**Hand-over after the visit: mobile flip-top table**

The customer fits out training centres. Rooms change from classroom to open floor most days, and one caretaker does it alone. They want a meeting table on casters whose top swings upright, so that tables can be rolled away and stored in a row. They expect to take 2,000 a year.

- **Size:** 1,600 x 800 mm and 740 mm high, within 3 mm. It stands edge to edge with tables they already own.
- **Storage:** each further table adds at most 250 mm to the row.
- **Mass:** 55 kg at most, so that two people can lift it over a step.
- **Load:** 1,270 N spread over the top. People also lean on it: 400 N pressed down anywhere up to 50 mm from the edges must neither tip the table nor open its lock.
- **Handling:** one person works it from one place, near either end of a long side. The release takes at most 50 N and 30 mm of finger travel. Raising or lowering the top takes at most 70 N at the edge they hold.
- **Safety:** the top locks both flat and upright. If let go half way, it stays there. A sitter's knee must not release it. The table must not roll away in use.
- **Duty:** folded and opened once a day for ten years, without the top starting to rattle.
- **Surroundings:** dry rooms, carpet and hard floors, kicks and mops. Wheels must not mark the floor.
- **Standard:** it will be tested to EN 15372 for non-domestic tables.
- **Cost:** 170 euros ex works, packed.

## Design

Sizes across the table (x) are from its long centreline, positive toward the hinge. Heights are from the floor.

**What the brief asks of the structure**

1. **The corner sets the loads.** With legs 530 mm either side of the middle, 400 N at 750 mm puts 400 x 1,280 / 1,060 = 483 N on the near leg. At 350 mm off the centreline that bends it with 169 N m. The spread load is milder.

2. **The board is 28 mm MDF with white faces.** It weighs 1.596 x 0.796 x 0.028 x 750 = 27 kg and sags about 2.3 mm under 1,270 N. An 18 mm board would sag 3.8 times as much. A 38 mm board adds 9.5 kg and uses up the mass limit.

**Folding into 250 mm**

3. **Two columns on the centreline, joined by one beam.** A four-legged frame with a rail near each long edge is about 700 mm deep, and the next table's frame would stop against it. Here the next table's rest pads meet the upright top, at a pitch of 203 mm.

4. **The hinge lies 52 mm off the centreline, at 676 mm.** Upright, the board's underside stands at x = 88 mm, clear of the leg's head at 82 mm. A hinge on the centreline would put it at 36 mm, leaving under 9 mm beside the column for a head.

**Tilting 35 kg with one hand**

5. **Hinge near the centre of mass, held by friction.** Hinged 350 mm off centre, the 35 kg that swing would need 35 x 9.81 x 0.35 / 0.75 = 160 N. Here the weight gives 35 x 9.81 x 0.052 = 18 N m. Disc springs squeeze the bracket's cheeks onto nylon flanges with about 900 N, for 4.5 N m a leg. Lifting takes (18 + 9) / 0.452 = 60 N. Gas springs could also hold the top, but they cost more than four disc springs.

**A lock that doesn't rattle**

6. **A hook on each leg, shaped as a cam.** Leaning on the hinge side lifts the other half. The hook is 70 mm from the hinge and, with 172 N of the top's weight on its leg, takes (483 x 298 - 172 x 52) / 70 = 1.93 kN. A plain bolt in a hole needs play, and 0.3 mm there shows as 1.9 mm at the far edge. The hook's face rises at 6 degrees, so its spring turns it in until the play is gone, and load can't push it back. It takes up 32 x tan 6° x 0.14 rad = 0.47 mm.

7. **The same plate props the top upright.** Its tail springs in behind a second hardened pin. A rubber sleeve on a stop pin ends the swing at 90 degrees.

8. **One 10 mm square bar turns both latches.** Separate releases would need a hand at each leg, 1,060 mm apart. Either paddle turns the bar 18 degrees through a link and crank. The latches clear at 13, and the rest covers play and twist. The paddle is pulled toward the edge, so a knee pushing up only shuts the latches.

**Legs that stay square and bright**

9. **One M12 bolt clamps each leg.** It runs from under the foot to a nut inside the beam. At 50 N m it pulls 50 / (0.2 x 0.012) = 21 kN, which presses the column's ends with 40 MPa. Leaning relieves 28 MPa of that, so the joints stay shut while 28 / 40 = 70% of the pull remains. Scatter in tightening and settling of the castings are to be tested against that. Welding would spoil chromed parts. Ribs inside the column sit in slots of the castings and stop the foot from turning.

10. **The beam is 35 x 35 x 2 mm steel tube.** Its flat underside sits on sills in both heads and keeps the legs in one plane.

11. **Caster stems stand 325 mm out.** A caster reaches 70 mm from its stem, so even one that trails outward stays about 5 mm inside the table's edge. Stems at 372 mm would keep the wheels outside the leaning load at 350 mm, but casters could then pass the edge by 42 mm. Here wheels that trail inward touch the floor at 304 mm, and the table's weight holds it against leaning.

**What 2,000 a year pays for**

The cost aim allows dies for parts that carry shape and show, and small plastic moulds. It doesn't allow stamping tools, so flat steel is laser cut.

| Pieces | Process and material | What it asks |
|---|---|---|
| Feet, heads | Die-cast A380 aluminium, machined, chromed | Draft, even walls, open hollows |
| Columns | Extruded 6063-T6, sawn, faced, chromed | One section |
| Brackets | 3 mm steel, laser cut and folded, painted | One bend radius |
| Latches, cranks | Laser-cut steel plate, zinc plated; latches case-hardened | Flat outlines |
| Beam, release bar, barrel nuts | Sawn stock, drilled where needed | Stock sections |
| Links, springs | Bent and coiled wire | Round bends; coils clear of solid |
| Pins | Cold headed | Small head |
| Covers, paddles, bushes | Injection moulded | Draft, thin walls |
| Top | Routed, drilled from below | Blind holes |
| Edges, pads, sleeves | Cut from extruded lengths | One section |

**Bought:** 65 mm twin-wheel casters rated 75 kg (two braked), bolts, nuts, washers, screws, disc springs, hardened dowels, clips and M6 wood inserts.

**Order of assembly**

1. Slide a barrel nut into each end of the beam.
2. Press dowels and hinge bushes into each head, glue on the pad and lay in the latch.
3. Fit latch bushes, paddle, stop sleeve and pins to the bracket, lower it over the head, bolt the hinge and set its drag.
4. Slide the heads onto the beam. Add columns and feet, tighten the draw bolts, then fit casters and covers.
5. Hang the links with their cranks, push the release bar through, lock the cranks and drop in the springs.
6. Edge the top and drive its inserts. Lay it on the brackets and screw it down; slots allow 3 mm each way along the table.
7. Flip it several times and check both latches in both positions.

**Check against the brief**

- **Size:** met in length and width over the top, and at the floor, where casters reach 325 + 70 = 395 mm at most, inside the long edge at 400 mm. The height is drawn at 740 mm; its tolerances, with the give of pads and treads, still have to be added up against the 3 mm.
- **Storage:** met at 203 mm, but only if each table is stepped about 50 mm lengthwise from the one before, because the straight feet must pass each other.
- **Mass:** about 45 kg by estimate; to be weighed.
- **Spread load:** met; bending in the board is under 1 MPa, where MDF bears about 18 MPa, and each caster carries (1,270 + 45 x 9.81) / 4 = 428 N of its 736 N.
- **Leaning:** met by calculation for tipping, not yet shown for the lock. Crosswise the load lies up to 46 mm outside the wheels, where 400 x 0.046 = 18 N m faces 45 x 9.81 x 0.304 = 134 N m from the table's weight. Lengthwise 96 N m faces 224 N m from the table's weight. The hook carries 1.93 kN at about 330 MPa, against a core yield near 600 MPa, but the notch at its throat comes on top and must be worked out. The pad carries 1.6 kN at 1.5 MPa. Twist at the foot's rib roots is to be tested.
- **Release:** force met by calculation from either end, as each paddle frees both latches, with about 34 N at 37 mm below the paddle's pin. Travel is missed at its tip: 24 mm as drawn, but once the take-up is used about 28 mm to clear the pins and 35 mm for the full stroke, which covers play and twist. Friction is to be tested. There is no second catch against a careless pull. Each paddle must swing idle until a thumb button on its outer face couples it to the link. That coupling needs finger travel too, so a shorter crank must bring the whole under 30 mm; the pull then rises and has to be worked out again.
- **Tilting force:** met at 60 N up and 52 N down. Each extra 1 N m of drag a leg adds 4.4 N, so the nuts need careful setting.
- **Locks, both positions:** drawn for both, with a sprung hook when flat and a sprung prop when upright. What the prop bears when the upright top is pushed has to be worked out.
- **Stays half way:** met by calculation from about 28 to 74 degrees, if friction is 0.25; to be tested. Outside that range the top sinks to its stop.
- **Knee:** missed. A knee that pushes up only shuts the latches, by the direction of pull, but a raised knee drawn back toward the edge could still catch the blade from inside and pull it. The thumb button must prevent this, and its coupling has to be worked out.
- **Rolling away:** two casters are braked; holding is to be tested.
- **Ten years without rattle:** 0.47 mm of take-up has to cover tolerances, wear and the pads' set over some 3,650 foldings; to be tested.
- **Surroundings:** plated, painted and plastic surfaces serve kicks and mops; tread marking and rolling on carpet are to be tested.
- **EN 15372:** missed at the heads, the rest to be tested. The cheeks pass the head's rim with a 1.1 mm gap, a shear point over 230 mm from the paddle. The top sinks through its last 28 degrees by itself, so each bracket needs a guard that covers the rim before that sinking starts; its room past the end covers and the links' ends has to be worked out.
- **Cost:** not costed. Laser-cut plate, the friction hinge and stock sections serve it.

**Hooks a knee can open, a gap that can catch a finger**

The model that follows still lacks the buttons, with their shorter cranks, and the guards. Both hold up its release, for safety.

design.py (build123d, millimetres) builds the pieces and their assembly, and ends with product, the parts list, where each made piece names the folder of its shop programs. Its other words: bodies: what moves as one, the first standing still; joins: how the copies of a body hold; joints: a tree, each at 0 in the pose drawn; after: joints that move first; holds_by: the pair that keeps a setting, or hand, or load; flexible: thin and springy; stops: copies that meet at the end of a range; loops: pins that close a linkage; rolls: how it runs on the floor; springs: their two ends; order: each copy with the way it comes from, and how far; show: about six seconds of the product at work; along: threaded on before the wire is fixed; carries: the load of its use; yearly: how many are made in a year; spec: the ratings, loads, sizes and flows of such a product. Part 1 of 2:

FILE: design.py
"""Mobile flip-top table, 1600 x 800 x 740."""
from functools import cache
from math import acos, degrees, radians, tan

from build123d import *


# Top
LENGTH, WIDTH, HEIGHT, TOP_T = 1600, 800, 740, 28
EDGE_T, EDGE_BEVEL = 2, 1
UNDER = HEIGHT - TOP_T
BOARD_L, BOARD_W = LENGTH - 2 * EDGE_T, WIDTH - 2 * EDGE_T
EDGE_SECTION = [(0, 0), (EDGE_T - EDGE_BEVEL, 0), (EDGE_T, EDGE_BEVEL), (EDGE_T, TOP_T - EDGE_BEVEL), (EDGE_T - EDGE_BEVEL, TOP_T), (0, TOP_T)]
INSERT_D, INSERT_L, PILOT_D, PILOT_DEPTH = 10, 15, 8, 18  # screw-in inserts M6

# Legs
LEG_Y = 530
LEGS = (-LEG_Y, LEG_Y)
COLUMN_D, COLUMN_WALL, FOOT_Z, HEAD_Z = 55, 3, 194, 568
COLUMN_L, COLUMN_BORE = HEAD_Z - FOOT_Z, COLUMN_D - 2 * COLUMN_WALL
SPIGOT_D, SPIGOT_H, SPIGOT_WALL, GATE_D = COLUMN_BORE - 0.4, 14, 3.5, 20
KEY_W, KEY_H, KEY_PLAY = 5, 3.5, 0.3  # two ribs inside the column
ROD_D, ROD_HOLE, ROD_L, ROD_THREAD, ROD_WASHER_T = 12, 13, 460, 49, 2.5  # draw bolt, tightened to 50 N m for 21 kN
LIGHT_DRAFT, DRAFT, PIN_DRAFT, CORE_DRAFT = 0.6, 1, 1.5, 2

# Foot; heights from the floor
CASTER_X, HUB_Z, HUB_FLAT, TIP_Z, BOSS_Z, BOSS_D = 325, 127, 33, 84, 70, 23  # casters stay inside the top's edge
SPOKE_TOP, SPOKE_SLOPE, SPOKE_SPLAY, SPOKE_R, BLEND_R = 188, 14.7, 1.95, 4, 7
FOOT_WALL, RIB_T, ROOT_R = 4, 2.4, 1.2  # ribbed underside
RIBS = (20, 70, 112, 150, 185, 217, 246, 271, 294, CASTER_X)  # they zigzag from wall to wall, against twist
HUB_BORE, HUB_DECK, HUB_RIBS, HUB_RIB_T, NUT_Z, NUT_BOSS_D = 49, 5, 6, 3.6, 156, 24
STEM_D, STEM_L, STEM_TAP, STEM_DRILL = 10, 15, 18, 22  # caster stem M10 x 15
STEM_CORE_D, STEM_CORE_L = 8.3, 29

# Casters; each trails along its own +x
WHEEL_D, WHEEL_W, WHEEL_GAP, TREAD_T, TRAIL = 65, 14, 20, 5, 21
AXLE_D, SWIVEL_D, SWIVEL_L, COLLAR_H = 8, 8, 25, 3
AXLE, PEDAL = Vector(TRAIL, 0, WHEEL_D / 2), Vector(TRAIL + 22, 0, 52)
PEDAL_W, TONGUE_W, TRUNNION_D, PEDAL_SWING = 28, 10, 5, 15
BRAKED = [Pos(-CASTER_X, y) * Rot(Z=heading) for y, heading in zip(LEGS, (5, 205))]
PLAIN = [Pos(CASTER_X, y) * Rot(Z=heading) for y, heading in zip(LEGS, (72, 118))]

# Flip mechanism; places across the table and from the floor
TILT, RELEASE = 90, 18  # hooks and props clear at 13; the rest is for play and twist
HINGE, BAR, STOP = Vector(52, 0, 676), Vector(-18, 0, 692), Vector(115.2, 0, 696)
FLAT_CATCH, UPRIGHT_CATCH = Vector(BAR.X, 0, 660), Vector(22, 0, 696)
PIN_D, PIN_HOLE, PIN_HEAD_D, PIN_HEAD_H, PIN_TIP = 9.9, 10.3, 15, 3, 3
CLIP_D, CLIP_OUTER, CLIP_T = 8, 16, 1  # E-clip DIN 6799 8
CATCH_D, CATCH_BORE, CATCH_L = 8, 7.97, 60  # hardened dowel ISO 8734 m6
BAR_W, BAR_PLAY, BAR_L = 10, 0.2, 1142
LATCH_T, LATCH_HUB, HOOK_LAP, PROP_LAP, SPRING_ARM, SPRING_SEAT = 5, 13, 8, 6, 30, 7  # laps in degrees
WEDGE, TAKE_UP = 6, 8  # hook and prop are self-locking cams; the spring turns them on by up to TAKE_UP degrees, until no play is left
JOURNAL_HOLE, JOURNAL_D, JOURNAL_L, SLEEVE_D, SLEEVE_WALL, END_FLOAT = 18.2, 18, 5, 21, 2, 0.4
SPRING_D, SPRING_WIRE, SPRING_COILS, SPRING_FREE = 13.6, 1.2, 6, 38
PAD_L, PAD_T, PAD_NOSE, PAD_LIP = 50, 3, 5, 5  # 70 Shore A, non-marking
BUFFER_D, BUFFER_BORE, BUFFER_L = 20, 9.5, 62  # grips its pin

# Friction hinge, near the top's centre of mass: disc springs squeeze both cheeks onto the bushes' flanges with about 900 N; each nut is set to a drag of 4.5 N m
BOLT_D, BOLT_HOLE, BOLT_L, BOLT_THREAD, WASHER_T = 10, 10.1, 100, 26, 2  # bolt ISO 4014, its plain shank in both bushes
BUSH_D, BUSH_BORE, BUSH_L, BUSH_FLANGE_D, BUSH_FLANGE_T, SPOT_D = 14, 10.15, 6.5, 28, 2.4, 29
DISC_D, DISC_BORE, DISC_T, DISC_FREE, DISC_H = 20, 10.2, 1.1, 1.55, 1.35  # disc spring DIN 2093 A 20, free and as fitted

# Bracket
SHEET_T, BEND_R, BRACKET_L, BRACKET_W = 3, 3, 700, 70
CHEEK_H, CHEEK_END_H, CHEEK_FROM, CHEEK_TO, CHEEK_R, CHEEK_WAIST = 50, 26, -60, 64, 6, (94, -41)  # the waist passes the cover
CHEEK_GAP, WEB_Z = BRACKET_W - 2 * SHEET_T, UNDER - SHEET_T
CLIP_AT = BRACKET_W + 0.7  # from under a pin's head
SLEEVE_L = (CHEEK_GAP - LATCH_T) / 2 - END_FLOAT - 0.1
SPRING_X, SPRING_Z, SPRING_HOLE = BAR.X - SPRING_ARM, BAR.Z - SPRING_SEAT, 15  # the spring stands through the web, on the board
SPRING_L = UNDER - SPRING_Z
SCREW_HOLE, SCREW_FLOAT, SCREW_WASHER_T = 6.6, 3, 1.6  # slots take up the spacing of the legs
SCREWS = [(x, y) for x in (-290, 290) for y in (-15, 15)] + [(-150, 0), (150, 0)]
TOP_HOLES = [(x, leg + y) for leg in LEGS for x, y in SCREWS]

# Release: the fingers pull a paddle toward the edge, and its link turns a crank on the bar
PIVOT = Vector(-335, 0, 697)
PADDLE_EYE, CRANK_EYE = Vector(4, 0, -24), Vector(3, 0, -38)  # from their axes
PADDLE_W, PADDLE_T, PADDLE_REACH, PADDLE_LIP = CHEEK_GAP - 1, 3.5, 46, 15
CRANK_T, CRANK_HUB, CRANK_TIP, SET_D, SET_L = 8, 14, 9, 4, 10
LINK_D, LINK_HOLE, LINK_R, PUSH_ON_D, PUSH_ON_T = 6, 6.2, 9, 12, 0.4
CRANK_Y = LEG_Y - CHEEK_GAP / 2 + END_FLOAT - JOURNAL_L - CRANK_T / 2  # against the latch bush, so that the bar can't wander
LINK_Y, LINK_SPAN = CRANK_Y - CRANK_T / 2 - LINK_R - 2, BAR + CRANK_EYE - PIVOT - PADDLE_EYE
LINK_LEGS = LEG_Y + PADDLE_W / 2 + 4 - LINK_Y, CRANK_Y + CRANK_T / 2 + 3 - LINK_Y
LINK_CLIPS = [(PIVOT + PADDLE_EYE, LEG_Y + PADDLE_W / 2 + 0.5, 1), *[(BAR + CRANK_EYE, CRANK_Y + way * (CRANK_T / 2 + 0.2), way) for way in (1, -1)]]
CHEEK_HOLES = [(HINGE, BOLT_HOLE), (STOP, PIN_HOLE), (PIVOT, PIN_HOLE), (BAR, JOURNAL_HOLE)]

# Head; rows of height over its seat, left, right and corner radius
HEAD_H, HEAD_WALL, HEAD_DEPTH, HEAD_DRAFT = WEB_Z - PAD_T - HEAD_Z, 4.5, 54.6, 1.5
HEAD_ROWS = [(0, -27.3, 27.3, 27), (44, -28.5, 59, 17), (74, -46, 81, 10), (104, -63, 81.5, 9), (HEAD_H, -64, 82, 9)]
SEAT, RIM_W = Vector(0, 0, HEAD_Z), HEAD_DEPTH + 2 * HEAD_H * tan(radians(HEAD_DRAFT))
NOTCH_X, NOTCH_W, NOTCH_Z, NOTCH_R = BAR.X, 38, 679, 10  # room for the latch bushes
SHOULDER = [(62, HEAD_H), (74, HEAD_H - 21)]  # the bracket's web swings round it
LAND_X, LAND_W, LAND_T, LAND_R, GUSSET_T, GUSSET_PITCH, GUSSET_SLOPE = -82, 22, 6, 3, 4, 36, 55  # carries the rest pad
HINGE_BOSS_W, HINGE_BOSS_T, HINGE_W = 24, 2.5, CHEEK_GAP - 2 * BUSH_FLANGE_T

# Beam and covers
BEAM_W, BEAM_WALL, BEAM_R, BEAM_Z, BEAM_OUT = 35, 2, 4, 606, 34  # square, so that its flat keeps both legs in one plane
BEAM_L, BEAM_INSIDE, BEAM_PLAY = 2 * (LEG_Y + BEAM_OUT), BEAM_W - 2 * BEAM_WALL, 0.6
WINDOW_W, WINDOW_R, WINDOW_Z = BEAM_W + BEAM_PLAY, BEAM_R + BEAM_PLAY / 2, BEAM_Z + BEAM_PLAY / 2  # the beam is drawn down onto the sills
BARREL_W, BARREL_L = 25, 52  # reaches over both walls of the head, and can't turn in the beam
BARREL_Z = BEAM_Z - (BEAM_INSIDE - BARREL_W) / 2
COVER_CORNERS = [((-36, -104), 25), ((43, 17), 45), ((43, 44), 9), ((-20, 44), 9)]  # about the beam, with their radii
COVER_BACK, COVER_FRONT, COVER_WALL, COVER_R, COVER_GAP = 19, 40, 2.5, 6, 0.2
PLUG_W, PLUG_FROM = BEAM_INSIDE + 0.4, 27  # a soft plug in the beam's end
BARB_AT, BARB_HOLE, BARB_L, BARB_W, BARB_H = 29.5, 4, 2.8, 2.4, 0.8  # its barbs snap into cross holes
BARB_HOLES = (-LEG_Y - BARB_AT, LEG_Y + BARB_AT)

BASE = (Align.CENTER, Align.CENTER, Align.MIN)
HANG = (Align.CENTER, Align.CENTER, Align.MAX)


def xz(point):
    return point.X, point.Z


def taper(d, height, draft, mode=Mode.ADD):
    """A round boss or core that narrows upward."""
    return Cone(d / 2, d / 2 - height * tan(radians(draft)), height, align=BASE, mode=mode)


def rounded(corners):
    """A flat outline from corners and their radii; a third entry is a point on an arc to the next corner."""
    with BuildSketch() as outline:
        with BuildLine():
            for (at, _, *through), (to, *_) in zip(corners, corners[1:] + corners[:1]):
                ThreePointArc(at, *through, to) if through else Line(at, to)
        make_face()
        for at, radius, *_ in corners:
            if radius:
                fillet(outline.vertices().sort_by_distance((*at, 0))[0], radius)
    return outline.sketch


def ring(outer, bore, height):
    with BuildPart() as tube:
        Cylinder(outer / 2, height, align=BASE)
        Hole(bore / 2)
    return tube.part


def make_top():
    with BuildPart() as top:
        Box(BOARD_W, BOARD_L, TOP_T, align=BASE)
        with Locations(*TOP_HOLES):
            Cylinder(PILOT_D / 2, PILOT_DEPTH, align=BASE, mode=Mode.SUBTRACT)
    return top.part


def edge_strip(length):
    with BuildPart() as strip:
        with BuildSketch(Plane.YZ):
            Polygon(*EDGE_SECTION, align=None)
        extrude(amount=length / 2, both=True)
    return strip.part


def make_long_edge():
    return edge_strip(BOARD_L)


def make_short_edge():
    return edge_strip(WIDTH)


def spigot():
    """Centres a casting in the column; its two slots take the column's ribs."""
    with BuildPart() as plug:
        with Locations(Rot(Z=90)):
            taper(SPIGOT_D, SPIGOT_H, DRAFT)
            chamfer(plug.edges().sort_by(Axis.Z)[-1], 1)
            taper(SPIGOT_D - 2 * SPIGOT_WALL - 1, SPIGOT_H, -3, Mode.SUBTRACT)
        with BuildSketch():
            Rectangle(KEY_W + KEY_PLAY, COLUMN_D)
        extrude(amount=SPIGOT_H, taper=-DRAFT, mode=Mode.SUBTRACT)
    return plug.part


def spoke(wall):
    """One spoke from the hub to its round tip, or with a wall the room inside it."""
    face = Plane(Pos(0, 0, SPOKE_TOP) * Rot(Y=SPOKE_SLOPE)).offset(-wall)
    with BuildPart() as arm:
        with BuildSketch(Plane.XY.offset(TIP_Z)):
            with BuildLine():
                tip = CenterArc((CASTER_X, 0), BOSS_D / 2 - wall, SPOKE_SPLAY - 90, 180 - 2 * SPOKE_SPLAY)
                back = PolarLine(tip @ 1, CASTER_X, direction=tip % 1)
                front = PolarLine(tip @ 0, CASTER_X, direction=-(tip % 0))
                Line(back @ 1, front @ 1)
            make_face()
        extrude(amount=SPOKE_TOP - TIP_Z, taper=CORE_DRAFT)
        split(bisect_by=face, keep=Keep.BOTTOM)
        if not wall:
            fillet(arm.faces().filter_by(face)[0].edges().sort_by(Axis.X)[1:], SPOKE_R)
    return arm.part


@cache
def under_foot():
    """All that lies under the sole of the foot."""
    half = [(HUB_FLAT, HUB_Z), (CASTER_X - BOSS_D / 2 - 1, TIP_Z), (WIDTH, TIP_Z), (WIDTH, 0)]
    with BuildPart() as room:
        with BuildSketch(Plane.XZ):
            Polygon(*half, *[(-x, z) for x, z in half[::-1]], align=None)
        extrude(amount=WIDTH, both=True)
    return room.part


@cache
def foot_body():
    """The outside of the foot; its origin is on the floor."""
    with BuildPart() as foot:
        with Locations(Pos(0, 0, FOOT_Z) * Rot(180, 0, 90)):
            taper(COLUMN_D, FOOT_Z - TIP_Z, -DRAFT)
        with PolarLocations(0, 2):
            add(spoke(0))
        fillet([e for e in foot.edges() if TIP_Z + 1 < (e @ 0.5).Z < SPOKE_TOP and 1 < abs((e @ 0.5).X) < HUB_FLAT], BLEND_R)
        add(under_foot(), mode=Mode.SUBTRACT)
        with Locations(*[Pos(x, 0, TIP_Z) * Rot(X=180) for x in (-CASTER_X, CASTER_X)]):
            taper(BOSS_D, TIP_Z - BOSS_Z, DRAFT)
        with Locations((0, 0, FOOT_Z)):
            add(spigot())
            taper(GATE_D, SPIGOT_H, 3)
    return foot.part


def rib_end(k):
    """Where the zigzag meets a wall of the spoke, at the level of the sole."""
    x = RIBS[k]
    z = TIP_Z + (HUB_Z - TIP_Z) * (CASTER_X - x) / (CASTER_X - HUB_FLAT)
    return Vector(x, (-1) ** k * (BOSS_D / 2 - FOOT_WALL + (CASTER_X - x) * tan(radians(SPOKE_SPLAY)) - (z - TIP_Z) * tan(radians(CORE_DRAFT))), z)


@cache
def foot_cores():
    """The hollows of the foot, all open downward: bays between the spokes' ribs, a star of ribs round the bolt's boss, and cored holes."""
    with BuildPart() as bays:
        add(spoke(FOOT_WALL))
        with Locations((0, 0, TIP_Z)):
            taper(HUB_BORE + FOOT_WALL - 1, FOOT_Z - TIP_Z, -DRAFT, Mode.SUBTRACT)
        with Locations((CASTER_X, 0, TIP_Z)):
            taper(BOSS_D + 0.2, FOOT_Z - TIP_Z, -PIN_DRAFT, Mode.SUBTRACT)
        for k in range(len(RIBS) - 1):
            inner, outer = rib_end(k), rib_end(k + 1)
            run = Vector(outer.X - inner.X, outer.Y - inner.Y)
            with BuildSketch(Plane(outer - run / 2 - Vector(0, 0, 4), x_dir=run, z_dir=(0, 0, 1))):
                Rectangle(run.length + 1, RIB_T)
            extrude(amount=FOOT_Z - TIP_Z, taper=-DRAFT, mode=Mode.SUBTRACT)
        add(Pos(0, 0, -1) * under_foot(), mode=Mode.SUBTRACT)
        fillet([e for e in bays.edges() if not under_foot().is_inside(e @ 0.5)], ROOT_R)
    ceiling = FOOT_Z - HUB_DECK
    with BuildPart() as hub:
        with Locations((0, 0, HUB_Z - 1)):
            taper(HUB_BORE, ceiling - HUB_Z + 1, PIN_DRAFT)
        with Locations((0, 0, NUT_Z)):
            taper(NUT_BOSS_D, ceiling - NUT_Z, -DRAFT, Mode.SUBTRACT)
        with BuildSketch(Plane.XY.offset(NUT_Z + 2)):
            with PolarLocations(NUT_BOSS_D / 2 - 1, HUB_RIBS):
                Rectangle(NUT_BOSS_D, HUB_RIB_T, align=(Align.MIN, Align.CENTER))
        extrude(amount=ceiling - NUT_Z, taper=-DRAFT, mode=Mode.SUBTRACT)
        fillet([e for e in hub.edges() if (e @ 0.5).Z > NUT_Z + 1], ROOT_R)
        with Locations((0, 0, NUT_Z)):
            taper(ROD_HOLE - 0.6, FOOT_Z + SPIGOT_H - FOOT_WALL - NUT_Z, CORE_DRAFT)
    with BuildPart() as cores:
        add(hub.part)
        with PolarLocations(0, 2):
            add(bays.part)
        with Locations((-CASTER_X, 0, BOSS_Z), (CASTER_X, 0, BOSS_Z)):
            taper(STEM_CORE_D, STEM_CORE_L, PIN_DRAFT)
    return cores.part


def make_foot():
    with BuildPart() as foot:
        add(foot_body())
        add(foot_cores(), mode=Mode.SUBTRACT)
        with Locations((0, 0, NUT_Z)):
            Cylinder(ROD_HOLE / 2, COLUMN_D, align=BASE, mode=Mode.SUBTRACT)
        with Locations((-CASTER_X, 0, BOSS_Z), (CASTER_X, 0, BOSS_Z)):
            Cylinder(STEM_D / 2, STEM_TAP, align=BASE, mode=Mode.SUBTRACT)
            Cylinder((STEM_D - 1.5) / 2, STEM_DRILL, align=BASE, mode=Mode.SUBTRACT)
    return foot.part


def column_section():
    with BuildSketch() as section:
        Circle(COLUMN_D / 2)
        Circle(COLUMN_BORE / 2, mode=Mode.SUBTRACT)
        with PolarLocations(COLUMN_BORE / 2 - KEY_H, 2, start_angle=90):
            RectangleRounded(KEY_H + 1, KEY_W, 0.5, align=(Align.MIN, Align.CENTER))
    return section.sketch


def make_column():
    with BuildPart() as column:
        extrude(column_section(), amount=COLUMN_L)
    return column.part


@cache
def head_loft(wall):
    """The Y of the head, or with a wall the room inside it; its origin is the seat on the column."""
    with BuildPart() as head:
        for z, left, right, radius in HEAD_ROWS:
            with BuildSketch(Plane.XY.offset(z)):
                with Locations(((left + right) / 2, 0)):
                    RectangleRounded(right - left - 2 * wall, HEAD_DEPTH + 2 * z * tan(radians(HEAD_DRAFT)) - 2 * wall, radius - wall)
        loft(ruled=True)
        if wall:
            split(bisect_by=Plane.XY.offset(wall))
            fillet(head.faces().sort_by(Axis.Z)[0].edges(), ROOT_R)
    return head.part


def head_land():
    """A flat shelf for the rest pad, on two gussets."""
    inner = LAND_X + LAND_W
    with BuildPart() as land:
        with BuildSketch(Plane.XY.offset(HEAD_H)):
            with Locations((inner, 0)), GridLocations(0, GUSSET_PITCH, 1, 2):
                Rectangle(LAND_W, GUSSET_T + 1, align=(Align.MAX, Align.CENTER))
        extrude(amount=-5 * LAND_T, taper=DRAFT)
        split(bisect_by=Plane(Pos(LAND_X + PAD_LIP + 1, 0, HEAD_H - LAND_T) * Rot(Y=GUSSET_SLOPE)))
        with BuildSketch(Plane.XY.offset(HEAD_H)):
            with Locations((LAND_X, 0)):
                RectangleRounded(LAND_W + 10, RIM_W - 2, LAND_R, align=(Align.MIN, Align.CENTER))
        extrude(amount=-LAND_T, taper=HEAD_DRAFT)
    return land.part


def head_body():
    """The outside of the head, with what is cored from below."""
    with BuildPart() as head:
        add([head_loft(0), head_land()])
        with Locations(Rot(X=180)):
            add(spigot())
        taper(ROD_HOLE + 1, HEAD_WALL, 5, Mode.SUBTRACT)
    return head.part


def head_room():
    """The hollow of the head; its walls are thicker where they hold the bushes."""
    inner = HEAD_DEPTH / 2 - HEAD_WALL - HINGE_BOSS_T
    with BuildPart() as room:
        add(head_loft(HEAD_WALL))
        with BuildSketch():
            with Locations((HINGE.X, 0)), GridLocations(0, 2 * inner + HEAD_DEPTH, 1, 2):
                Rectangle(HINGE_BOSS_W + RIM_W - HEAD_DEPTH, HEAD_DEPTH)
        extrude(amount=HEAD_H, taper=HEAD_DRAFT, mode=Mode.SUBTRACT)
    return room.part


def head_notch():
    """What the rim gives up to the latch bushes and the bracket's web."""
    (near, top), (far, low) = SHOULDER
    with BuildPart() as notch:
        with BuildSketch(Plane.XZ) as side:
            with Locations((NOTCH_X, NOTCH_Z - HEAD_Z)):
                Trapezoid(NOTCH_W + 14, 40, 80, rotation=180, align=(Align.CENTER, Align.MAX))
            fillet(side.vertices().group_by(Axis.Y)[0], NOTCH_R)
            add(rounded([((near, top), 0), ((far, low), 3), ((WIDTH, low), 0), ((WIDTH, top), 0)]))
        extrude(amount=2 * HEAD_DEPTH, both=True)
    return notch.part


def make_head():
    with BuildPart() as head:
        add(head_body())
        add([head_room(), head_notch()], mode=Mode.SUBTRACT)
        with BuildSketch(Plane.XZ):
            with Locations((0, WINDOW_Z - HEAD_Z)):
                RectangleRounded(WINDOW_W, WINDOW_W, WINDOW_R)
            with Locations(xz(HINGE - SEAT)):
                Circle(BUSH_D / 2)
            with Locations(xz(FLAT_CATCH - SEAT), xz(UPRIGHT_CATCH - SEAT)):
                Circle(CATCH_BORE / 2)
        extrude(amount=HEAD_DEPTH, both=True, mode=Mode.SUBTRACT)
        with Locations(*[across(HINGE - SEAT, side * HINGE_W / 2, side) for side in SIDES]):
            Cylinder(SPOT_D / 2, HEAD_WALL, align=BASE, mode=Mode.SUBTRACT)
    return head.part


def make_beam():
    with BuildPart() as beam:
        with BuildSketch(Plane.XZ):
            RectangleRounded(BEAM_W, BEAM_W, BEAM_R)
            RectangleRounded(BEAM_INSIDE, BEAM_INSIDE, BEAM_R - BEAM_WALL, mode=Mode.SUBTRACT)
        extrude(amount=BEAM_L / 2, both=True)
        with Locations(*[(0, y) for y in LEGS]):
            Cylinder(ROD_HOLE / 2, BEAM_W, align=HANG, mode=Mode.SUBTRACT)
        with Locations(*[(0, y) for y in BARB_HOLES]):
            Hole(BARB_HOLE / 2)
    return beam.part


def make_barrel_nut():
    with BuildPart() as nut:
        Box(BARREL_W, BARREL_L, BARREL_W)
        Hole(ROD_D / 2)
    return nut.part

def cover_shell(wall):
    """The shield toward -y, or with a wall the room inside it."""
    with BuildPart() as shield:
        with BuildSketch(Plane.XZ.offset(COVER_BACK)):
            add(rounded(COVER_CORNERS))
            if wall:
                offset(amount=-wall)
        extrude(amount=COVER_FRONT - COVER_BACK - wall, taper=CORE_DRAFT)
        fillet(shield.faces().sort_by(Axis.Y)[0].edges(), COVER_R - wall)
    return shield.part


def cover_seat():
    """The head's face, which the cover's skirt follows."""
    return Pos(0, -COVER_GAP, HEAD_Z - BEAM_Z) * head_loft(0)

@cache
def make_front_cover():
    with BuildPart() as cover:
        add(cover_shell(0))
        add([cover_shell(COVER_WALL), cover_seat()], mode=Mode.SUBTRACT)
        for wall, draft, mode in ((0, -LIGHT_DRAFT, Mode.ADD), (COVER_WALL, LIGHT_DRAFT, Mode.SUBTRACT)):
            with BuildSketch(Plane.XZ.offset(PLUG_FROM)):
                RectangleRounded(PLUG_W - 2 * wall, PLUG_W - 2 * wall, BEAM_R - wall)
            extrude(amount=COVER_FRONT - PLUG_FROM - COVER_WALL, taper=draft, mode=mode)
        chamfer(cover.faces().filter_by(Plane.XZ).filter_by_position(Axis.Y, -PLUG_FROM - 0.1, -PLUG_FROM + 0.1)[0].outer_wire().edges(), 0.8)
        with BuildSketch(Plane.YZ):
            bore, lead, catch = BEAM_INSIDE / 2, BARB_L / 2 - BARB_AT, -BARB_L / 2 - BARB_AT
            Polygon((lead, bore - 1), (lead, bore), (catch, bore + BARB_H), (catch, bore - 1), align=None)
            mirror(about=Plane.XZ)
        extrude(amount=BARB_W / 2, both=True)
    return cover.part


def make_rear_cover():
    return mirror(make_front_cover(), Plane.XZ)


def cheek_outline():
    """A cheek of the bracket, down from the top's underside."""
    half = BRACKET_L / 2
    return rounded([((half, 0), 0), ((-half, 0), 0), ((-half, -CHEEK_END_H), CHEEK_R), ((CHEEK_FROM, -CHEEK_H), 10 * CHEEK_R),
                    ((CHEEK_TO, -CHEEK_H), 5 * CHEEK_R), (CHEEK_WAIST, 5 * CHEEK_R), ((half, -CHEEK_END_H), CHEEK_R)])


def web_holes():
    with BuildSketch() as holes:
        with Locations(*SCREWS):
            SlotCenterToCenter(2 * SCREW_FLOAT, SCREW_HOLE, rotation=90)
        with Locations((SPRING_X, 0)):
            Circle(SPRING_HOLE / 2)
    return holes.sketch


def make_bracket():
    with BuildPart() as bracket:
        with BuildSketch(Plane.YZ) as section:
            Rectangle(BRACKET_W, CHEEK_H, align=(Align.CENTER, Align.MAX))
            fillet(section.vertices().group_by(Axis.Y)[-1], BEND_R + SHEET_T)
            with Locations((0, -SHEET_T)):
                RectangleRounded(CHEEK_GAP, 2 * CHEEK_H, BEND_R, align=(Align.CENTER, Align.MAX), mode=Mode.SUBTRACT)
        extrude(amount=BRACKET_L / 2, both=True)
        with BuildSketch(Plane.XZ):
            add(cheek_outline())
            for at, d in CHEEK_HOLES:
                with Locations((at.X, at.Z - UNDER)):
                    Circle(d / 2, mode=Mode.SUBTRACT)
        extrude(amount=BRACKET_W, both=True, mode=Mode.INTERSECT)
        extrude(web_holes(), amount=-SHEET_T, mode=Mode.SUBTRACT)
    return bracket.part


def cam(pin, side, lap, depth):
    """Tip, foot, middle and end of a face that touches a pin from beyond (side 1) or within (-1): a land that no load can work off, then an arc that rises by the wedge angle."""
    centre = pin.rotate(Axis.Y, -90 * side) * tan(radians(WEDGE))
    ray = pin - centre
    arc = [centre + ray.normalized().rotate(Axis.Y, turn) * (ray.length + side * CATCH_D / 2) for turn in (-lap / 2, 0, depth)]
    return map(xz, (arc[0].rotate(Axis.Y, -lap / 2), *arc))


def heel(xs, turn):
    """A flat that meets the bracket's web when the latch has turned so far."""
    return [(xz(Vector(x, 0, WEB_Z - BAR.Z).rotate(Axis.Y, -turn)), 2) for x in xs]


def latch_outline():
    """Hook, prop, two heels and spring tang, about the release bar."""
    upright = HINGE + (UPRIGHT_CATCH - HINGE).rotate(Axis.Y, -TILT)  # where the prop meets its pin
    nose, land, seat, throat = cam(FLAT_CATCH - BAR, 1, HOOK_LAP, TAKE_UP + 7)
    front, foot, face, back = cam(upright - BAR, -1, PROP_LAP, TAKE_UP + 1)
    tang, arm = -SPRING_ARM, -SPRING_SEAT
    hook = [((-20, arm - 8), 3), ((-21, seat[1]), 8), ((-9, seat[1] - 14), 2), ((nose[0], seat[1] - 2.5), 1),
            (nose, 0.5), (land, 0, seat), (throat, 3), ((throat[0], -LATCH_HUB - 2), 5)]
    prop = [((14, -20), 15), (back, 1, face), (foot, 0), (front, 1), ((20, -2), 5)]
    heels = [*heel((20, 13), -TAKE_UP), ((8, LATCH_HUB), 5), *heel((-8, -14), RELEASE), ((-19, arm), 3)]
    spring = [((tang + 4.5, arm), 0), ((tang + 4, arm + 6), 2), ((tang - 4, arm + 6), 2), ((tang - 4.5, arm), 0),
              ((tang - 7.5, arm), 1), ((tang - 6, arm - 7), 3)]
    return rounded(hook + prop + heels + spring)


def make_latch():
    with BuildPart() as latch:
        with BuildSketch():
            add(latch_outline())
            Rectangle(BAR_W + BAR_PLAY, BAR_W + BAR_PLAY, mode=Mode.SUBTRACT)
        extrude(amount=LATCH_T / 2, both=True)
    return latch.part


def make_latch_bush():
    """Its journal turns in the cheek, and its sleeve keeps the latch in the middle."""
    with BuildPart() as bush:
        Cylinder(JOURNAL_D / 2, JOURNAL_L, align=HANG)
        taper(SLEEVE_D, SLEEVE_L, LIGHT_DRAFT)
        with Locations(Pos(0, 0, SLEEVE_L) * Rot(X=180)):
            taper(SLEEVE_D - 2 * SLEEVE_WALL - 0.5, SLEEVE_L - SLEEVE_WALL, LIGHT_DRAFT, Mode.SUBTRACT)
        fillet(bush.edges().filter_by_position(Axis.Z, SLEEVE_WALL - 0.1, SLEEVE_WALL + 0.1), 0.5)
        with BuildSketch(Plane.XY.offset(SLEEVE_WALL)):
            Rectangle(BAR_W + 1.5 * BAR_PLAY, BAR_W + 1.5 * BAR_PLAY)
        extrude(amount=-JOURNAL_L - SLEEVE_WALL, taper=LIGHT_DRAFT, mode=Mode.SUBTRACT)
    return bush.part


def make_release_bar():
    with BuildPart() as bar:
        Box(BAR_W, BAR_L, BAR_W)
    return bar.part


def crank_outline():
    lean = (CRANK_HUB - CRANK_TIP) / CRANK_EYE.length
    left, right = [CRANK_EYE.normalized().rotate(Axis.Y, side * degrees(acos(lean))) for side in SIDES]
    with BuildSketch() as outline:
        Circle(CRANK_HUB)
        with Locations(xz(CRANK_EYE)):
            Circle(CRANK_TIP)
        Polygon(*map(xz, (right * CRANK_HUB, CRANK_EYE + right * CRANK_TIP, CRANK_EYE + left * CRANK_TIP, left * CRANK_HUB)), align=None)
        Rectangle(BAR_W + BAR_PLAY, BAR_W + BAR_PLAY, mode=Mode.SUBTRACT)
    return outline.sketch


def make_crank():
    with BuildPart() as crank:
        extrude(crank_outline(), amount=CRANK_T / 2, both=True)
        with Locations(xz(CRANK_EYE)):
            Hole(LINK_HOLE / 2)
        with Locations(Rot(Y=-90)):
            Cylinder(SET_D / 2, 2 * CRANK_HUB, align=BASE, mode=Mode.SUBTRACT)
    return crank.part


def make_link():
    """A wire along x, with a long leg for the paddle and a short one for the crank."""
    with BuildPart() as link:
        with BuildLine() as path:
            FilletPolyline((0, LINK_LEGS[0]), (0, 0), (LINK_SPAN.length, 0), (LINK_SPAN.length, LINK_LEGS[1]), radius=LINK_R)
        with BuildSketch(Plane.XZ.offset(-LINK_LEGS[0])):
            Circle(LINK_D / 2)
        sweep(path=path.line)
    return link.part


def make_paddle():
    """A blade that hangs from its pin and leans inward, so that a knee from below only shuts the latches."""
    x, z = xz(PADDLE_EYE)
    half, knee = PADDLE_T / 2, 9 - PADDLE_REACH
    with BuildPart() as paddle:
        with BuildSketch():
            add(rounded([((-half, 0), 0), ((x - half, z), 0), ((x - half, knee - 1), 10), ((PADDLE_LIP - 2.5, -PADDLE_REACH - 2.5), 1.5),
                         ((PADDLE_LIP, -PADDLE_REACH), 1.5), ((x + half, knee + 0.5), 10 - PADDLE_T), ((x + half, z), 0), ((half, 0), 0)]))
        extrude(amount=PADDLE_W / 2, taper=LIGHT_DRAFT)
        for at, hole in (((0, 0), PIN_HOLE), ((x, z), LINK_HOLE)):
            with Locations(at):
                taper(hole + 2 * PADDLE_T + 0.4, PADDLE_W / 2, LIGHT_DRAFT)
                taper(hole, PADDLE_W / 2, -LIGHT_DRAFT, Mode.SUBTRACT)
        mirror(about=Plane.XY)
    return paddle.part


def make_pivot_bush():
    """Pressed into the head; its flange is the hinge's friction face, and its chamfer leads the cheek on."""
    with BuildPart() as bush:
        Cylinder(BUSH_FLANGE_D / 2, BUSH_FLANGE_T, align=HANG)
        chamfer(bush.edges().sort_by(Axis.Z)[0], 0.8)
        Cylinder((BUSH_D + 0.08) / 2, BUSH_L, align=BASE)
        chamfer(bush.edges().sort_by(Axis.Z)[-1], 0.4)
        with Locations((0, 0, -BUSH_FLANGE_T)):
            taper(BUSH_BORE, BUSH_FLANGE_T + BUSH_L, -LIGHT_DRAFT, Mode.SUBTRACT)
    return bush.part


def make_pin():
    """Stop pin and paddle pin; the head lies under z = 0."""
    with BuildPart() as pin:
        Cylinder(PIN_HEAD_D / 2, PIN_HEAD_H, align=HANG)
        Cylinder(PIN_D / 2, CLIP_AT + CLIP_T + PIN_TIP, align=BASE)
        chamfer([pin.edges().sort_by(Axis.Z)[i] for i in (0, -1)], 0.5)
        with Locations((0, 0, CLIP_AT)):
            add(ring(PIN_HEAD_D, CLIP_D, CLIP_T + 0.05), mode=Mode.SUBTRACT)
    return pin.part


def make_spring():
    return ring(SPRING_D, SPRING_D - 2 * SPRING_WIRE, SPRING_L)


def pad_section():
    """It wraps the end of the land: the bracket rests on its back, and its nose meets the next table when they are nested."""
    low = -LAND_T - PAD_T
    return rounded([((LAND_W, 0), 0), ((LAND_W, PAD_T), 0.5), ((-PAD_NOSE, PAD_T), 3), ((-PAD_NOSE, low), 3), ((PAD_LIP, low), 0.5),
                    ((PAD_LIP, -LAND_T), 0), ((0, -LAND_T), 0), ((0, 0), 0)])


def make_rest_pad():
    with BuildPart() as pad:
        extrude(pad_section(), amount=PAD_L / 2, both=True)
    return pad.part


def make_stop_sleeve():
    return ring(BUFFER_D, BUFFER_BORE, BUFFER_L)


# Bought parts


def make_disc_spring():
    rise = DISC_H - DISC_T
    with BuildPart() as disc:
        with BuildSketch(Plane.XZ):
            Polygon((DISC_D / 2, 0), (DISC_D / 2, DISC_T), (DISC_BORE / 2, DISC_H), (DISC_BORE / 2, rise), align=None)
        revolve(axis=Axis.Z)
    return disc.part


def make_clip():
    with BuildPart() as clip:
        with BuildSketch():
            Circle(CLIP_OUTER / 2)
            Circle(CLIP_D / 2, mode=Mode.SUBTRACT)
            Polygon((0, 3.2), (CLIP_OUTER / 2, 3.6), (CLIP_OUTER / 2, -3.6), (0, -3.2), align=None, mode=Mode.SUBTRACT)
        extrude(amount=CLIP_T)
    return clip.part


def rod(d, length, align):
    with BuildPart() as bar:
        Cylinder(d / 2, length, align=align)
        chamfer(bar.edges().filter_by(GeomType.CIRCLE), 0.6)
    return bar.part


def socket_screw(d, length, head_d, head_h, key, rounding):
    with BuildPart() as screw:
        Cylinder(head_d / 2, head_h, align=BASE)
        fillet(screw.edges().sort_by(Axis.Z)[-1], rounding)
        Cylinder(d / 2, length, align=HANG)
        with BuildSketch(Plane.XY.offset(head_h)):
            RegularPolygon(key / 2, 6, major_radius=False)
        extrude(amount=-head_h / 2, mode=Mode.SUBTRACT)
    return screw.part


def hex_bolt(d, length, flats, head_h):
    with BuildPart() as bolt:
        with BuildSketch():
            RegularPolygon(flats / 2, 6, major_radius=False)
        extrude(amount=head_h)
        Cylinder(d / 2, length, align=HANG)
        chamfer(bolt.edges().sort_by(Axis.Z)[0], 1)
    return bolt.part


def make_nut():
    with BuildPart() as nut:
        with BuildSketch():
            RegularPolygon(16 / 2, 6, major_radius=False)
        extrude(amount=8.4)
        Cylinder(15 / 2, 11.4, align=BASE)
        Hole(BOLT_D / 2)
    return nut.part


def make_caster_stem():
    """Its origin, like those of the other caster parts except the tread, is on the floor under the swivel."""
    with BuildPart() as stem:
        with BuildSketch(Plane.XY.offset(BOSS_Z)):
            RegularPolygon(14 / 2, 6, major_radius=False)
        extrude(amount=-COLLAR_H)
        with Locations((0, 0, BOSS_Z)):
            Cylinder(STEM_D / 2, STEM_L, align=BASE)
            Cylinder(SWIVEL_D / 2, SWIVEL_L, align=HANG)
    return stem.part


def caster_body(braked):
    width = WHEEL_GAP - 1
    with BuildPart() as body:
        with BuildSketch(Plane.XZ):
            with Locations(xz(AXLE)):
                Circle(WHEEL_D / 2 - 2)
            if braked:
                with Locations(xz(PEDAL)):
                    Circle(9)
        extrude(amount=width / 2, both=True)
        with Locations((0, 0, BOSS_Z - COLLAR_H)):
            Cylinder(width / 2 + 0.2, BOSS_Z - COLLAR_H - AXLE.Z + 8, align=HANG)
            Cylinder(SWIVEL_D / 2 + 0.05, SWIVEL_L - COLLAR_H + 1, align=HANG, mode=Mode.SUBTRACT)
        with BuildSketch(Plane.XZ):
            with Locations(xz(AXLE)):
                Circle(AXLE_D / 2 + 0.05)
            if braked:
                with Locations(xz(PEDAL)):
                    Circle(TRUNNION_D / 2 + 0.05)
        extrude(amount=width, both=True, mode=Mode.SUBTRACT)
        if braked:
            with Locations(PEDAL + Vector(6, 0, -6)):
                Box(28, TONGUE_W + 0.4, 32, mode=Mode.SUBTRACT)
    return body.part


def make_caster_wheels():
    """Two wheels on their axle."""
    with BuildPart() as wheels:
        with Locations(Pos(AXLE) * Rot(X=90)):
            Cylinder(WHEEL_D / 2 - TREAD_T, WHEEL_GAP + 2 * WHEEL_W + 2)
            fillet(wheels.edges().filter_by(GeomType.CIRCLE), 1)
            Cylinder(WHEEL_D / 2, WHEEL_GAP, mode=Mode.SUBTRACT)
            Cylinder(AXLE_D / 2, WHEEL_GAP)
    return wheels.part


def make_caster_tread():
    with BuildPart() as tread:
        Cylinder(WHEEL_D / 2, WHEEL_W)
        fillet(tread.edges().filter_by(GeomType.CIRCLE), 4)
        Hole(WHEEL_D / 2 - TREAD_T)
    return tread.part


def make_brake_pedal():
    with BuildPart() as pedal:
        with BuildSketch(Plane.XZ.shift_origin(PEDAL)):
            add(rounded([((-7, 7), 6), ((-7, -5), 4), ((13, -19), 0), ((19, -15), 0), ((9, 7), 8)]))
        extrude(amount=TONGUE_W / 2, both=True)
        with BuildSketch(Plane.XZ.shift_origin(PEDAL)):
            add(rounded([((13, -5), 1), ((15, -23), 2), ((25, -26), 1.5), ((26, -22), 1.5), ((19, -16), 5), ((16, -4), 1)]))
        extrude(amount=PEDAL_W / 2, both=True)
        with Locations(Pos(PEDAL) * Rot(X=90)):
            Cylinder(TRUNNION_D / 2, WHEEL_GAP - 1)
    return pedal.part


def across(point, y, way):
    """A place on a lengthwise axis, with the piece's z toward +y or -y."""
    return Pos(point.X, y, point.Z) * Rot(X=-90 * way)


def treads(casters):
    return [at * across(AXLE, side * (WHEEL_GAP + WHEEL_W) / 2, 1) for at in casters for side in (-1, 1)]


SIDES, DOWN = (-1, 1), Rot(X=180)
PINS = [(at, side) for at in (PIVOT, STOP) for side in SIDES]
OUTER, INNER = LEG_Y + BRACKET_W / 2, LEG_Y - BRACKET_W / 2

if __name__ == "__main__":
    long_edge, short_edge, foot, column, head = make_long_edge(), make_short_edge(), make_foot(), make_column(), make_head()
    barrel_nut, bracket, latch, latch_bush, paddle = make_barrel_nut(), make_bracket(), make_latch(), make_latch_bush(), make_paddle()
    pin, spring, rest_pad, stop_sleeve, pivot_bush, clip = make_pin(), make_spring(), make_rest_pad(), make_stop_sleeve(), make_pivot_bush(), make_clip()
    crank, link, disc, push_on = make_crank(), make_link(), make_disc_spring(), ring(PUSH_ON_D, LINK_D - 0.06, PUSH_ON_T)
    draw_rod, hinge_bolt, nut = hex_bolt(ROD_D, ROD_L, 18, 7.5), hex_bolt(BOLT_D, BOLT_L, 16, 6.4), make_nut()
    washer, hinge_washer, screw_washer = ring(24, 13, ROD_WASHER_T), ring(20, 10.5, WASHER_T), ring(12, 6.4, SCREW_WASHER_T)
    catch, set_screw = rod(CATCH_D, CATCH_L, BASE), rod(SET_D, SET_L, HANG)
    insert, bracket_screw = ring(INSERT_D, 6, INSERT_L), socket_screw(6, 16, 10, 6, 5, 0.6)
    stem, wheels, tread, pedal = make_caster_stem(), make_caster_wheels(), make_caster_tread(), make_brake_pedal()
    plain_body, brake_body = caster_body(False), caster_body(True)
    assembly = Compound(children=[
        Pos(0, 0, BEAM_Z) * make_beam(),  # Beam-1
        *[Pos(0, y) * foot for y in LEGS],  # Foot
        *[Pos(0, y, FOOT_Z) * column for y in LEGS],  # Column
        *[Pos(0, y, HEAD_Z) * head for y in LEGS],  # Head
        *[Pos(0, y, BARREL_Z) * barrel_nut for y in LEGS],  # Barrel nut
        *[Pos(0, y, NUT_Z - ROD_WASHER_T) * DOWN * draw_rod for y in LEGS],  # Draw rod
        *[Pos(0, y, NUT_Z) * DOWN * washer for y in LEGS],  # Washer
        *[across(at, y - CATCH_L / 2, 1) * catch for at in (FLAT_CATCH, UPRIGHT_CATCH) for y in LEGS],  # Catch pin
        Pos(0, -LEG_Y, BEAM_Z) * make_front_cover(),  # Front cover-1
        Pos(0, LEG_Y, BEAM_Z) * make_rear_cover(),  # Rear cover-1
        Pos(0, 0, UNDER) * make_top(),  # Top-1
        *[Pos(side * BOARD_W / 2, 0, UNDER) * Rot(Z=-90 * side) * long_edge for side in SIDES],  # Long edge
        *[Pos(0, side * BOARD_L / 2, UNDER) * Rot(Z=90 - 90 * side) * short_edge for side in SIDES],  # Short edge
        *[Pos(x, y, UNDER) * insert for x, y in TOP_HOLES],  # Insert
        *[Pos(0, y, UNDER) * bracket for y in LEGS],  # Bracket
        *[Pos(x, y, WEB_Z) * DOWN * screw_washer for x, y in TOP_HOLES],  # Bracket washer
        *[Pos(x, y, WEB_Z - SCREW_WASHER_T) * DOWN * bracket_screw for x, y in TOP_HOLES],  # Bracket screw
        *[across(SEAT + Vector(LAND_X, 0, HEAD_H), y, -1) * rest_pad for y in LEGS],  # Rest pad
        *[across(HINGE, y + side * HINGE_W / 2, -side) * pivot_bush for y in LEGS for side in SIDES],  # Pivot bush
        *[across(HINGE, side * (OUTER + WASHER_T), side) * hinge_bolt for side in SIDES],  # Hinge bolt
        *[across(HINGE, side * y, side) * hinge_washer for y in (OUTER, INNER - 2 * DISC_H - WASHER_T) for side in SIDES],  # Hinge washer
        *[across(HINGE, side * y, side * way) * disc for y, way in ((INNER, -1), (INNER - 2 * DISC_H, 1)) for side in SIDES],  # Disc spring
        *[across(HINGE, side * (INNER - 2 * DISC_H - WASHER_T), -side) * nut for side in SIDES],  # Nut
        *[across(at, side * OUTER, -side) * pin for at, side in PINS],  # Pin
        *[across(at, side * (OUTER - CLIP_AT), -side) * clip for at, side in PINS],  # Clip
        *[across(STOP, y - BUFFER_L / 2, 1) * stop_sleeve for y in LEGS],  # Stop sleeve
        Pos(BAR) * make_release_bar(),  # Release bar-1
        *[across(BAR, y, -1) * latch for y in LEGS],  # Latch
        *[across(BAR, y + side * (CHEEK_GAP / 2 - END_FLOAT), -side) * latch_bush for y in LEGS for side in SIDES],  # Latch bush
        *[Pos(SPRING_X, y, SPRING_Z) * spring for y in LEGS],  # Spring
        *[across(PIVOT, y, -1) * paddle for y in LEGS],  # Paddle
        *[across(BAR, side * CRANK_Y, -1) * crank for side in SIDES],  # Crank
        *[Pos(BAR.X - BAR_W / 2 - SET_L, side * CRANK_Y, BAR.Z) * Rot(Y=-90) * set_screw for side in SIDES],  # Crank screw
        *[Pos(0, side * LINK_Y) * Location(Plane(PIVOT + PADDLE_EYE, LINK_SPAN, LINK_SPAN.cross(Vector(0, side)))) * link for side in SIDES],  # Link

        *[across(at, side * y, side * way) * push_on for at, y, way in LINK_CLIPS for side in SIDES],  # Link clip
        *[at * stem for at in PLAIN],  # Caster stem
        *[at * plain_body for at in PLAIN],  # Caster body
        *[at * wheels for at in PLAIN],  # Caster wheels
        *[at * tread for at in treads(PLAIN)],  # Caster tread
        *[at * stem for at in BRAKED],  # Brake caster stem
        *[at * brake_body for at in BRAKED],  # Brake caster body
        *[at * wheels for at in BRAKED],  # Brake caster wheels

        *[at * tread for at in treads(BRAKED)],  # Brake caster tread
        *[at * pedal for at in BRAKED],  # Brake pedal
    ])


def copies(name, count, first=1):
    return [f"{name}-{k}" for k in range(first, first + count)]


def made(name, material, finish, **more):
    return {name: {"folder": name.lower().replace(" ", "_"), "material": material, "finish": finish, **more}}


def caster_parts(name, unit):
    thread = {"male": True, "d": STEM_D, "pitch": 1.5, "from": [0, 0, BOSS_Z], "to": [0, 0, BOSS_Z + STEM_L]}
    return {f"{name} stem": {"bought": unit, "material": "mild steel S235", "finish": "zinc steel", "threads": [thread]},
            f"{name} body": {"bought": unit, "material": "PA6", "finish": "black plastic"},
            f"{name} wheels": {"bought": unit, "material": "PA6", "finish": "black plastic"},
            f"{name} tread": {"bought": unit, "material": "TPU", "finish": "#55534f plastic"}}


PLAIN_UNIT = "twin-wheel swivel caster 65 mm, stem M10 x 15 with locking patch, 75 kg"
BRAKE_UNIT = "twin-wheel swivel caster 65 mm with brake, stem M10 x 15 with locking patch, 75 kg"
CASTERS = [(name, k, at) for name, places in (("Caster", PLAIN), ("Brake caster", BRAKED)) for k, at in enumerate(places, 1)]
UP, BELOW, ALONG, LEFT = [0, 0, 1], [0, 0, -1], [0, 1, 0], [-1, 0, 0]


def caster_copies(name, k):
    return [f"{name} stem-{k}", f"{name} body-{k}", f"{name} wheels-{k}", *copies(f"{name} tread", 2, 2 * k - 1)] + [f"Brake pedal-{k}"] * (name != "Caster")


def caster_hinge(name, on, at, point, axis):
    return {"name": name, "type": "hinge", "on": on, "moves": name, "at": (at * Pos(point)).position, "axis": Vector(axis).rotate(Axis.Z, at.orientation.Z)}


def put(name, k, way, travel):
    return {"put": [f"{name}-{k}"], "from": way, "travel": travel}


def bolt_thread(d, pitch, length, threaded):
    return {"material": "bolt steel 23MnB4", "finish": "zinc steel",
            "threads": [{"male": True, "d": d, "pitch": pitch, "from": [0, 0, threaded - length], "to": [0, 0, -length]}]}


def head_steps(k, side):
    """On the bench, each head gets its latch and its bracket, and the hinge's drag is set."""
    out, back = [0, side, 0], [0, -side, 0]
    bracket = [{"put": [f"Bracket-{k}"]},
               *[{"put": [f"Latch bush-{2 * k - j}"], "path": [[0, 5 * way, 0], [0, 0, -60]]} for j, way in ((1, 1), (0, -1))],
               put("Paddle", k, BELOW, 60), put("Stop sleeve", k, BELOW, 60),
               *[step for j in (k, k + 2) for step in (put("Pin", j, out, 80), put("Clip", j, LEFT, 20))]]
    return [{"put": [f"Head-{k}"]},
            {"put": [f"Catch pin-{k}", f"Catch pin-{k + 2}"], "from": out, "travel": 70},
            put("Pivot bush", 2 * k - 1, [0, -1, 0], 20), put("Pivot bush", 2 * k, ALONG, 20), put("Rest pad", k, LEFT, 30),
            {"put": [f"Latch-{k}"], "turn": {"at": BAR, "axis": ALONG, "angle": RELEASE}, "path": [[0, 0, 30], [-14, 0, 30], [0, 0, 40]]},
            {"group": f"bracket {k}", "steps": bracket}, {"put": [f"@bracket {k}"], "from": UP, "travel": 70},
            put("Hinge washer", k, out, 20), put("Hinge bolt", k, out, BOLT_L + 10),
            put("Disc spring", k, back, 40), put("Disc spring", k + 2, back, 40), put("Hinge washer", k + 2, back, 40), put("Nut", k, back, 40)]


def leg_steps(k, side):
    out = [0, side, 0]
    return [put("Barrel nut", k, out, 70),
            {"group": f"head {k}", "steps": head_steps(k, side)}, {"put": [f"@head {k}"], "from": out, "travel": 80},
            put("Column", k, BELOW, 30), put("Foot", k, BELOW, 30), put("Washer", k, BELOW, 60), put("Draw rod", k, BELOW, ROD_L + 40),
            *[{"put": caster_copies(name, k), "from": BELOW, "travel": 30} for name in ("Caster", "Brake caster")]]


def link_steps(k, side):
    out = [0, side, 0]
    return [{"group": f"link {k}", "steps": [{"put": [f"Link-{k}"]}, put("Link clip", k + 4, out, 20), put("Crank", k, out, 20), put("Link clip", k + 2, out, 10)]},
            {"put": [f"@link {k}"], "from": [0, -side, 0], "travel": 100}, put("Link clip", k, out, 10)]


TOP_STEPS = [{"put": ["Top-1"]},
             *[put("Long edge", k, [side, 0, 0], 20) for k, side in enumerate(SIDES, 1)],
             *[put("Short edge", k, [0, side, 0], 20) for k, side in enumerate(SIDES, 1)],
             {"put": copies("Insert", len(TOP_HOLES)), "from": BELOW, "travel": 30}]

product = {
    "name": "Mobile flip-top table",
    "yearly": 2000,
    "pieces": {
        **made("Top", "MDF", "#fcfcfc plastic"),
        **made("Long edge", "ABS", "black plastic"),
        **made("Short edge", "ABS", "black plastic"),
        **made("Foot", "aluminium A380", "chrome"),
        **made("Column", "aluminium 6063-T6", "chrome"),
        **made("Head", "aluminium A380", "chrome"),
        **made("Beam", "mild steel S235", "black paint"),  # powder coat
        **made("Barrel nut", "free-cutting steel 11SMnPb30", "zinc steel",
               threads=[{"male": False, "d": ROD_D, "pitch": 1.75, "from": [0, 0, -BARREL_W / 2], "to": [0, 0, BARREL_W / 2]}]),
        **made("Front cover", "TPE", "black plastic"),
        **made("Rear cover", "TPE", "black plastic"),
        **made("Bracket", "mild steel S235", "black paint"),  # powder coat
        **made("Latch", "case-hardening steel 16MnCr5", "zinc steel"),
        **made("Latch bush", "acetal (POM)", "black plastic"),
        **made("Release bar", "steel C45", "zinc steel"),
        **made("Paddle", "PA6-GF30", "black plastic"),
        **made("Crank", "mild steel S235", "zinc steel",
               threads=[{"male": False, "d": SET_D, "pitch": 0.7, "from": [-CRANK_HUB, 0, 0], "to": [-BAR_W / 2, 0, 0]}]),
        **made("Link", "mild steel S235", "zinc steel"),
        **made("Pivot bush", "PA6", "grey plastic"),
        **made("Pin", "bolt steel 23MnB4", "zinc steel"),
        **made("Spring", "stainless steel 304", "stainless steel"),
        **made("Rest pad", "rubber EPDM", "grey rubber"),
        **made("Stop sleeve", "rubber EPDM", "black rubber"),
        "Draw rod": {"bought": f"hexagon head draw bolt M12 x {ROD_L}, class 8.8, with locking patch", **bolt_thread(ROD_D, 1.75, ROD_L, ROD_THREAD)},
        "Washer": {"bought": "ISO7089 M12"},
        "Hinge bolt": {"bought": f"hexagon bolt ISO 4014 M10 x {BOLT_L}, class 8.8", **bolt_thread(BOLT_D, 1.5, BOLT_L, BOLT_THREAD)},
        "Hinge washer": {"bought": "ISO7089 M10"},
        "Disc spring": {"bought": f"disc spring DIN 2093 A {DISC_D}, {DISC_FREE} high when free", "material": "spring steel", "finish": "blackened steel"},
        "Nut": {"bought": "ISO7040 M10"},
        "Catch pin": {"bought": f"hardened dowel pin ISO 8734 {CATCH_D} m6 x {CATCH_L}", "material": "bearing steel 100Cr6", "finish": "steel"},
        "Clip": {"bought": f"DIN6799 {CLIP_D}", "flexible": True},
        "Bracket screw": {"bought": "ISO4762 M6x16"},  # with a locking patch
        "Bracket washer": {"bought": "ISO7089 M6"},
        "Crank screw": {"bought": f"ISO4026 M{SET_D}x{SET_L}"},  # with a locking patch
        "Link clip": {"bought": f"push-on retaining washer for a shaft of {LINK_D}", "material": "spring steel", "finish": "blackened steel", "flexible": True},
        "Insert": {"bought": f"screw-in insert for wood M6 x {INSERT_L}", "material": "zinc", "finish": "zinc steel",
                   "threads": [{"male": True, "d": INSERT_D, "pitch": -2.5, "from": [0, 0, 0], "to": [0, 0, INSERT_L]},
                               {"male": False, "d": 6, "pitch": 1, "from": [0, 0, 0], "to": [0, 0, INSERT_L]}]},
        **caster_parts("Caster", PLAIN_UNIT),
        **caster_parts("Brake caster", BRAKE_UNIT),
        "Brake pedal": {"bought": BRAKE_UNIT, "material": "PA6", "finish": "black plastic"},
    },
    "bodies": {
        "frame": ["Beam-1"],
        "top": ["Top-1", *[c for name in ("Insert", "Bracket screw", "Bracket washer") for c in copies(name, len(TOP_HOLES))],
                *[c for name in ("Pin", "Clip", "Hinge washer", "Disc spring") for c in copies(name, 4)],
                *[c for name in ("Long edge", "Short edge", "Bracket", "Hinge bolt", "Nut", "Stop sleeve", "Spring") for c in copies(name, 2)]],
        "release": ["Release bar-1", *copies("Latch", 2), *copies("Latch bush", 4), *copies("Crank", 2), *copies("Crank screw", 2)],
        **{f"paddle {k}": [f"Paddle-{k}"] for k in (1, 2)},
        **{f"link {k}": [f"Link-{k}", *[f"Link clip-{k + j}" for j in (0, 2, 4)]] for k in (1, 2)},
        **{f"{name} swivel {k}".lower(): [f"{name} body-{k}"] for name, k, _ in CASTERS},
        **{f"{name} wheel {k}".lower(): caster_copies(name, k)[2:5] for name, k, _ in CASTERS},
        **{f"pedal {k}": [f"Brake pedal-{k}"] for k in (1, 2)},
    },
    "joins": [
        *[[edge, "Top-1", "glue"] for edge in copies("Long edge", 2) + copies("Short edge", 2)],
        *[[f"Rest pad-{k}", f"Head-{k}", "glue"] for k in (1, 2)],
        *[[f"Link clip-{k}", f"Link-{2 - k % 2}", "press"] for k in range(1, 7)],
        *[[f"Catch pin-{k}", f"Head-{2 - k % 2}", "press"] for k in (1, 2, 3, 4)],
        *[[f"Pivot bush-{k}", f"Head-{(k + 1) // 2}", "press"] for k in (1, 2, 3, 4)],
        *[[f"Stop sleeve-{k}", f"Pin-{k + 2}", "press"] for k in (1, 2)],
        *[[f"Clip-{k}", f"Pin-{k}", "snap"] for k in (1, 2, 3, 4)],
        *[[cover, "Beam-1", "snap"] for cover in ("Front cover-1", "Rear cover-1")],
    ],
    "joints": [
        {"name": "tilt", "type": "hinge", "on": "frame", "moves": "top", "at": HINGE, "axis": ALONG, "range": [0, TILT],
         "after": {"release": RELEASE}, "holds_by": ["Latch-1", "Catch pin-1"]},  # both hooks hold it flat, and both props upright on catch pins 3 and 4
        {"name": "release", "type": "hinge", "on": "top", "moves": "release", "at": BAR, "axis": ALONG, "range": [-TAKE_UP, RELEASE],
         "after": {"tilt": 15}},  # the latches reach their heels only where both pins are out of their way
        *[{"name": f"paddle {k}", "type": "hinge", "on": "top", "moves": f"paddle {k}", "at": PIVOT + Vector(0, y), "axis": ALONG} for k, y in enumerate(LEGS, 1)],
        *[{"name": f"link {k}", "type": "hinge", "on": f"paddle {k}", "moves": f"link {k}", "at": PIVOT + PADDLE_EYE + Vector(0, y), "axis": ALONG} for k, y in enumerate(LEGS, 1)],
        *[caster_hinge(f"{name} swivel {k}".lower(), "frame", at, Vector(0, 0, BOSS_Z - SWIVEL_L / 2), UP) for name, k, at in CASTERS],
        *[caster_hinge(f"{name} wheel {k}".lower(), f"{name} swivel {k}".lower(), at, AXLE, ALONG) for name, k, at in CASTERS],
        *[{**caster_hinge(f"pedal {k}", f"brake caster swivel {k}", at, PEDAL, ALONG), "range": [0, PEDAL_SWING],
           "holds_by": [f"Brake pedal-{k}", f"Brake caster body-{k}"]} for k, at in enumerate(BRAKED, 1)],
    ],
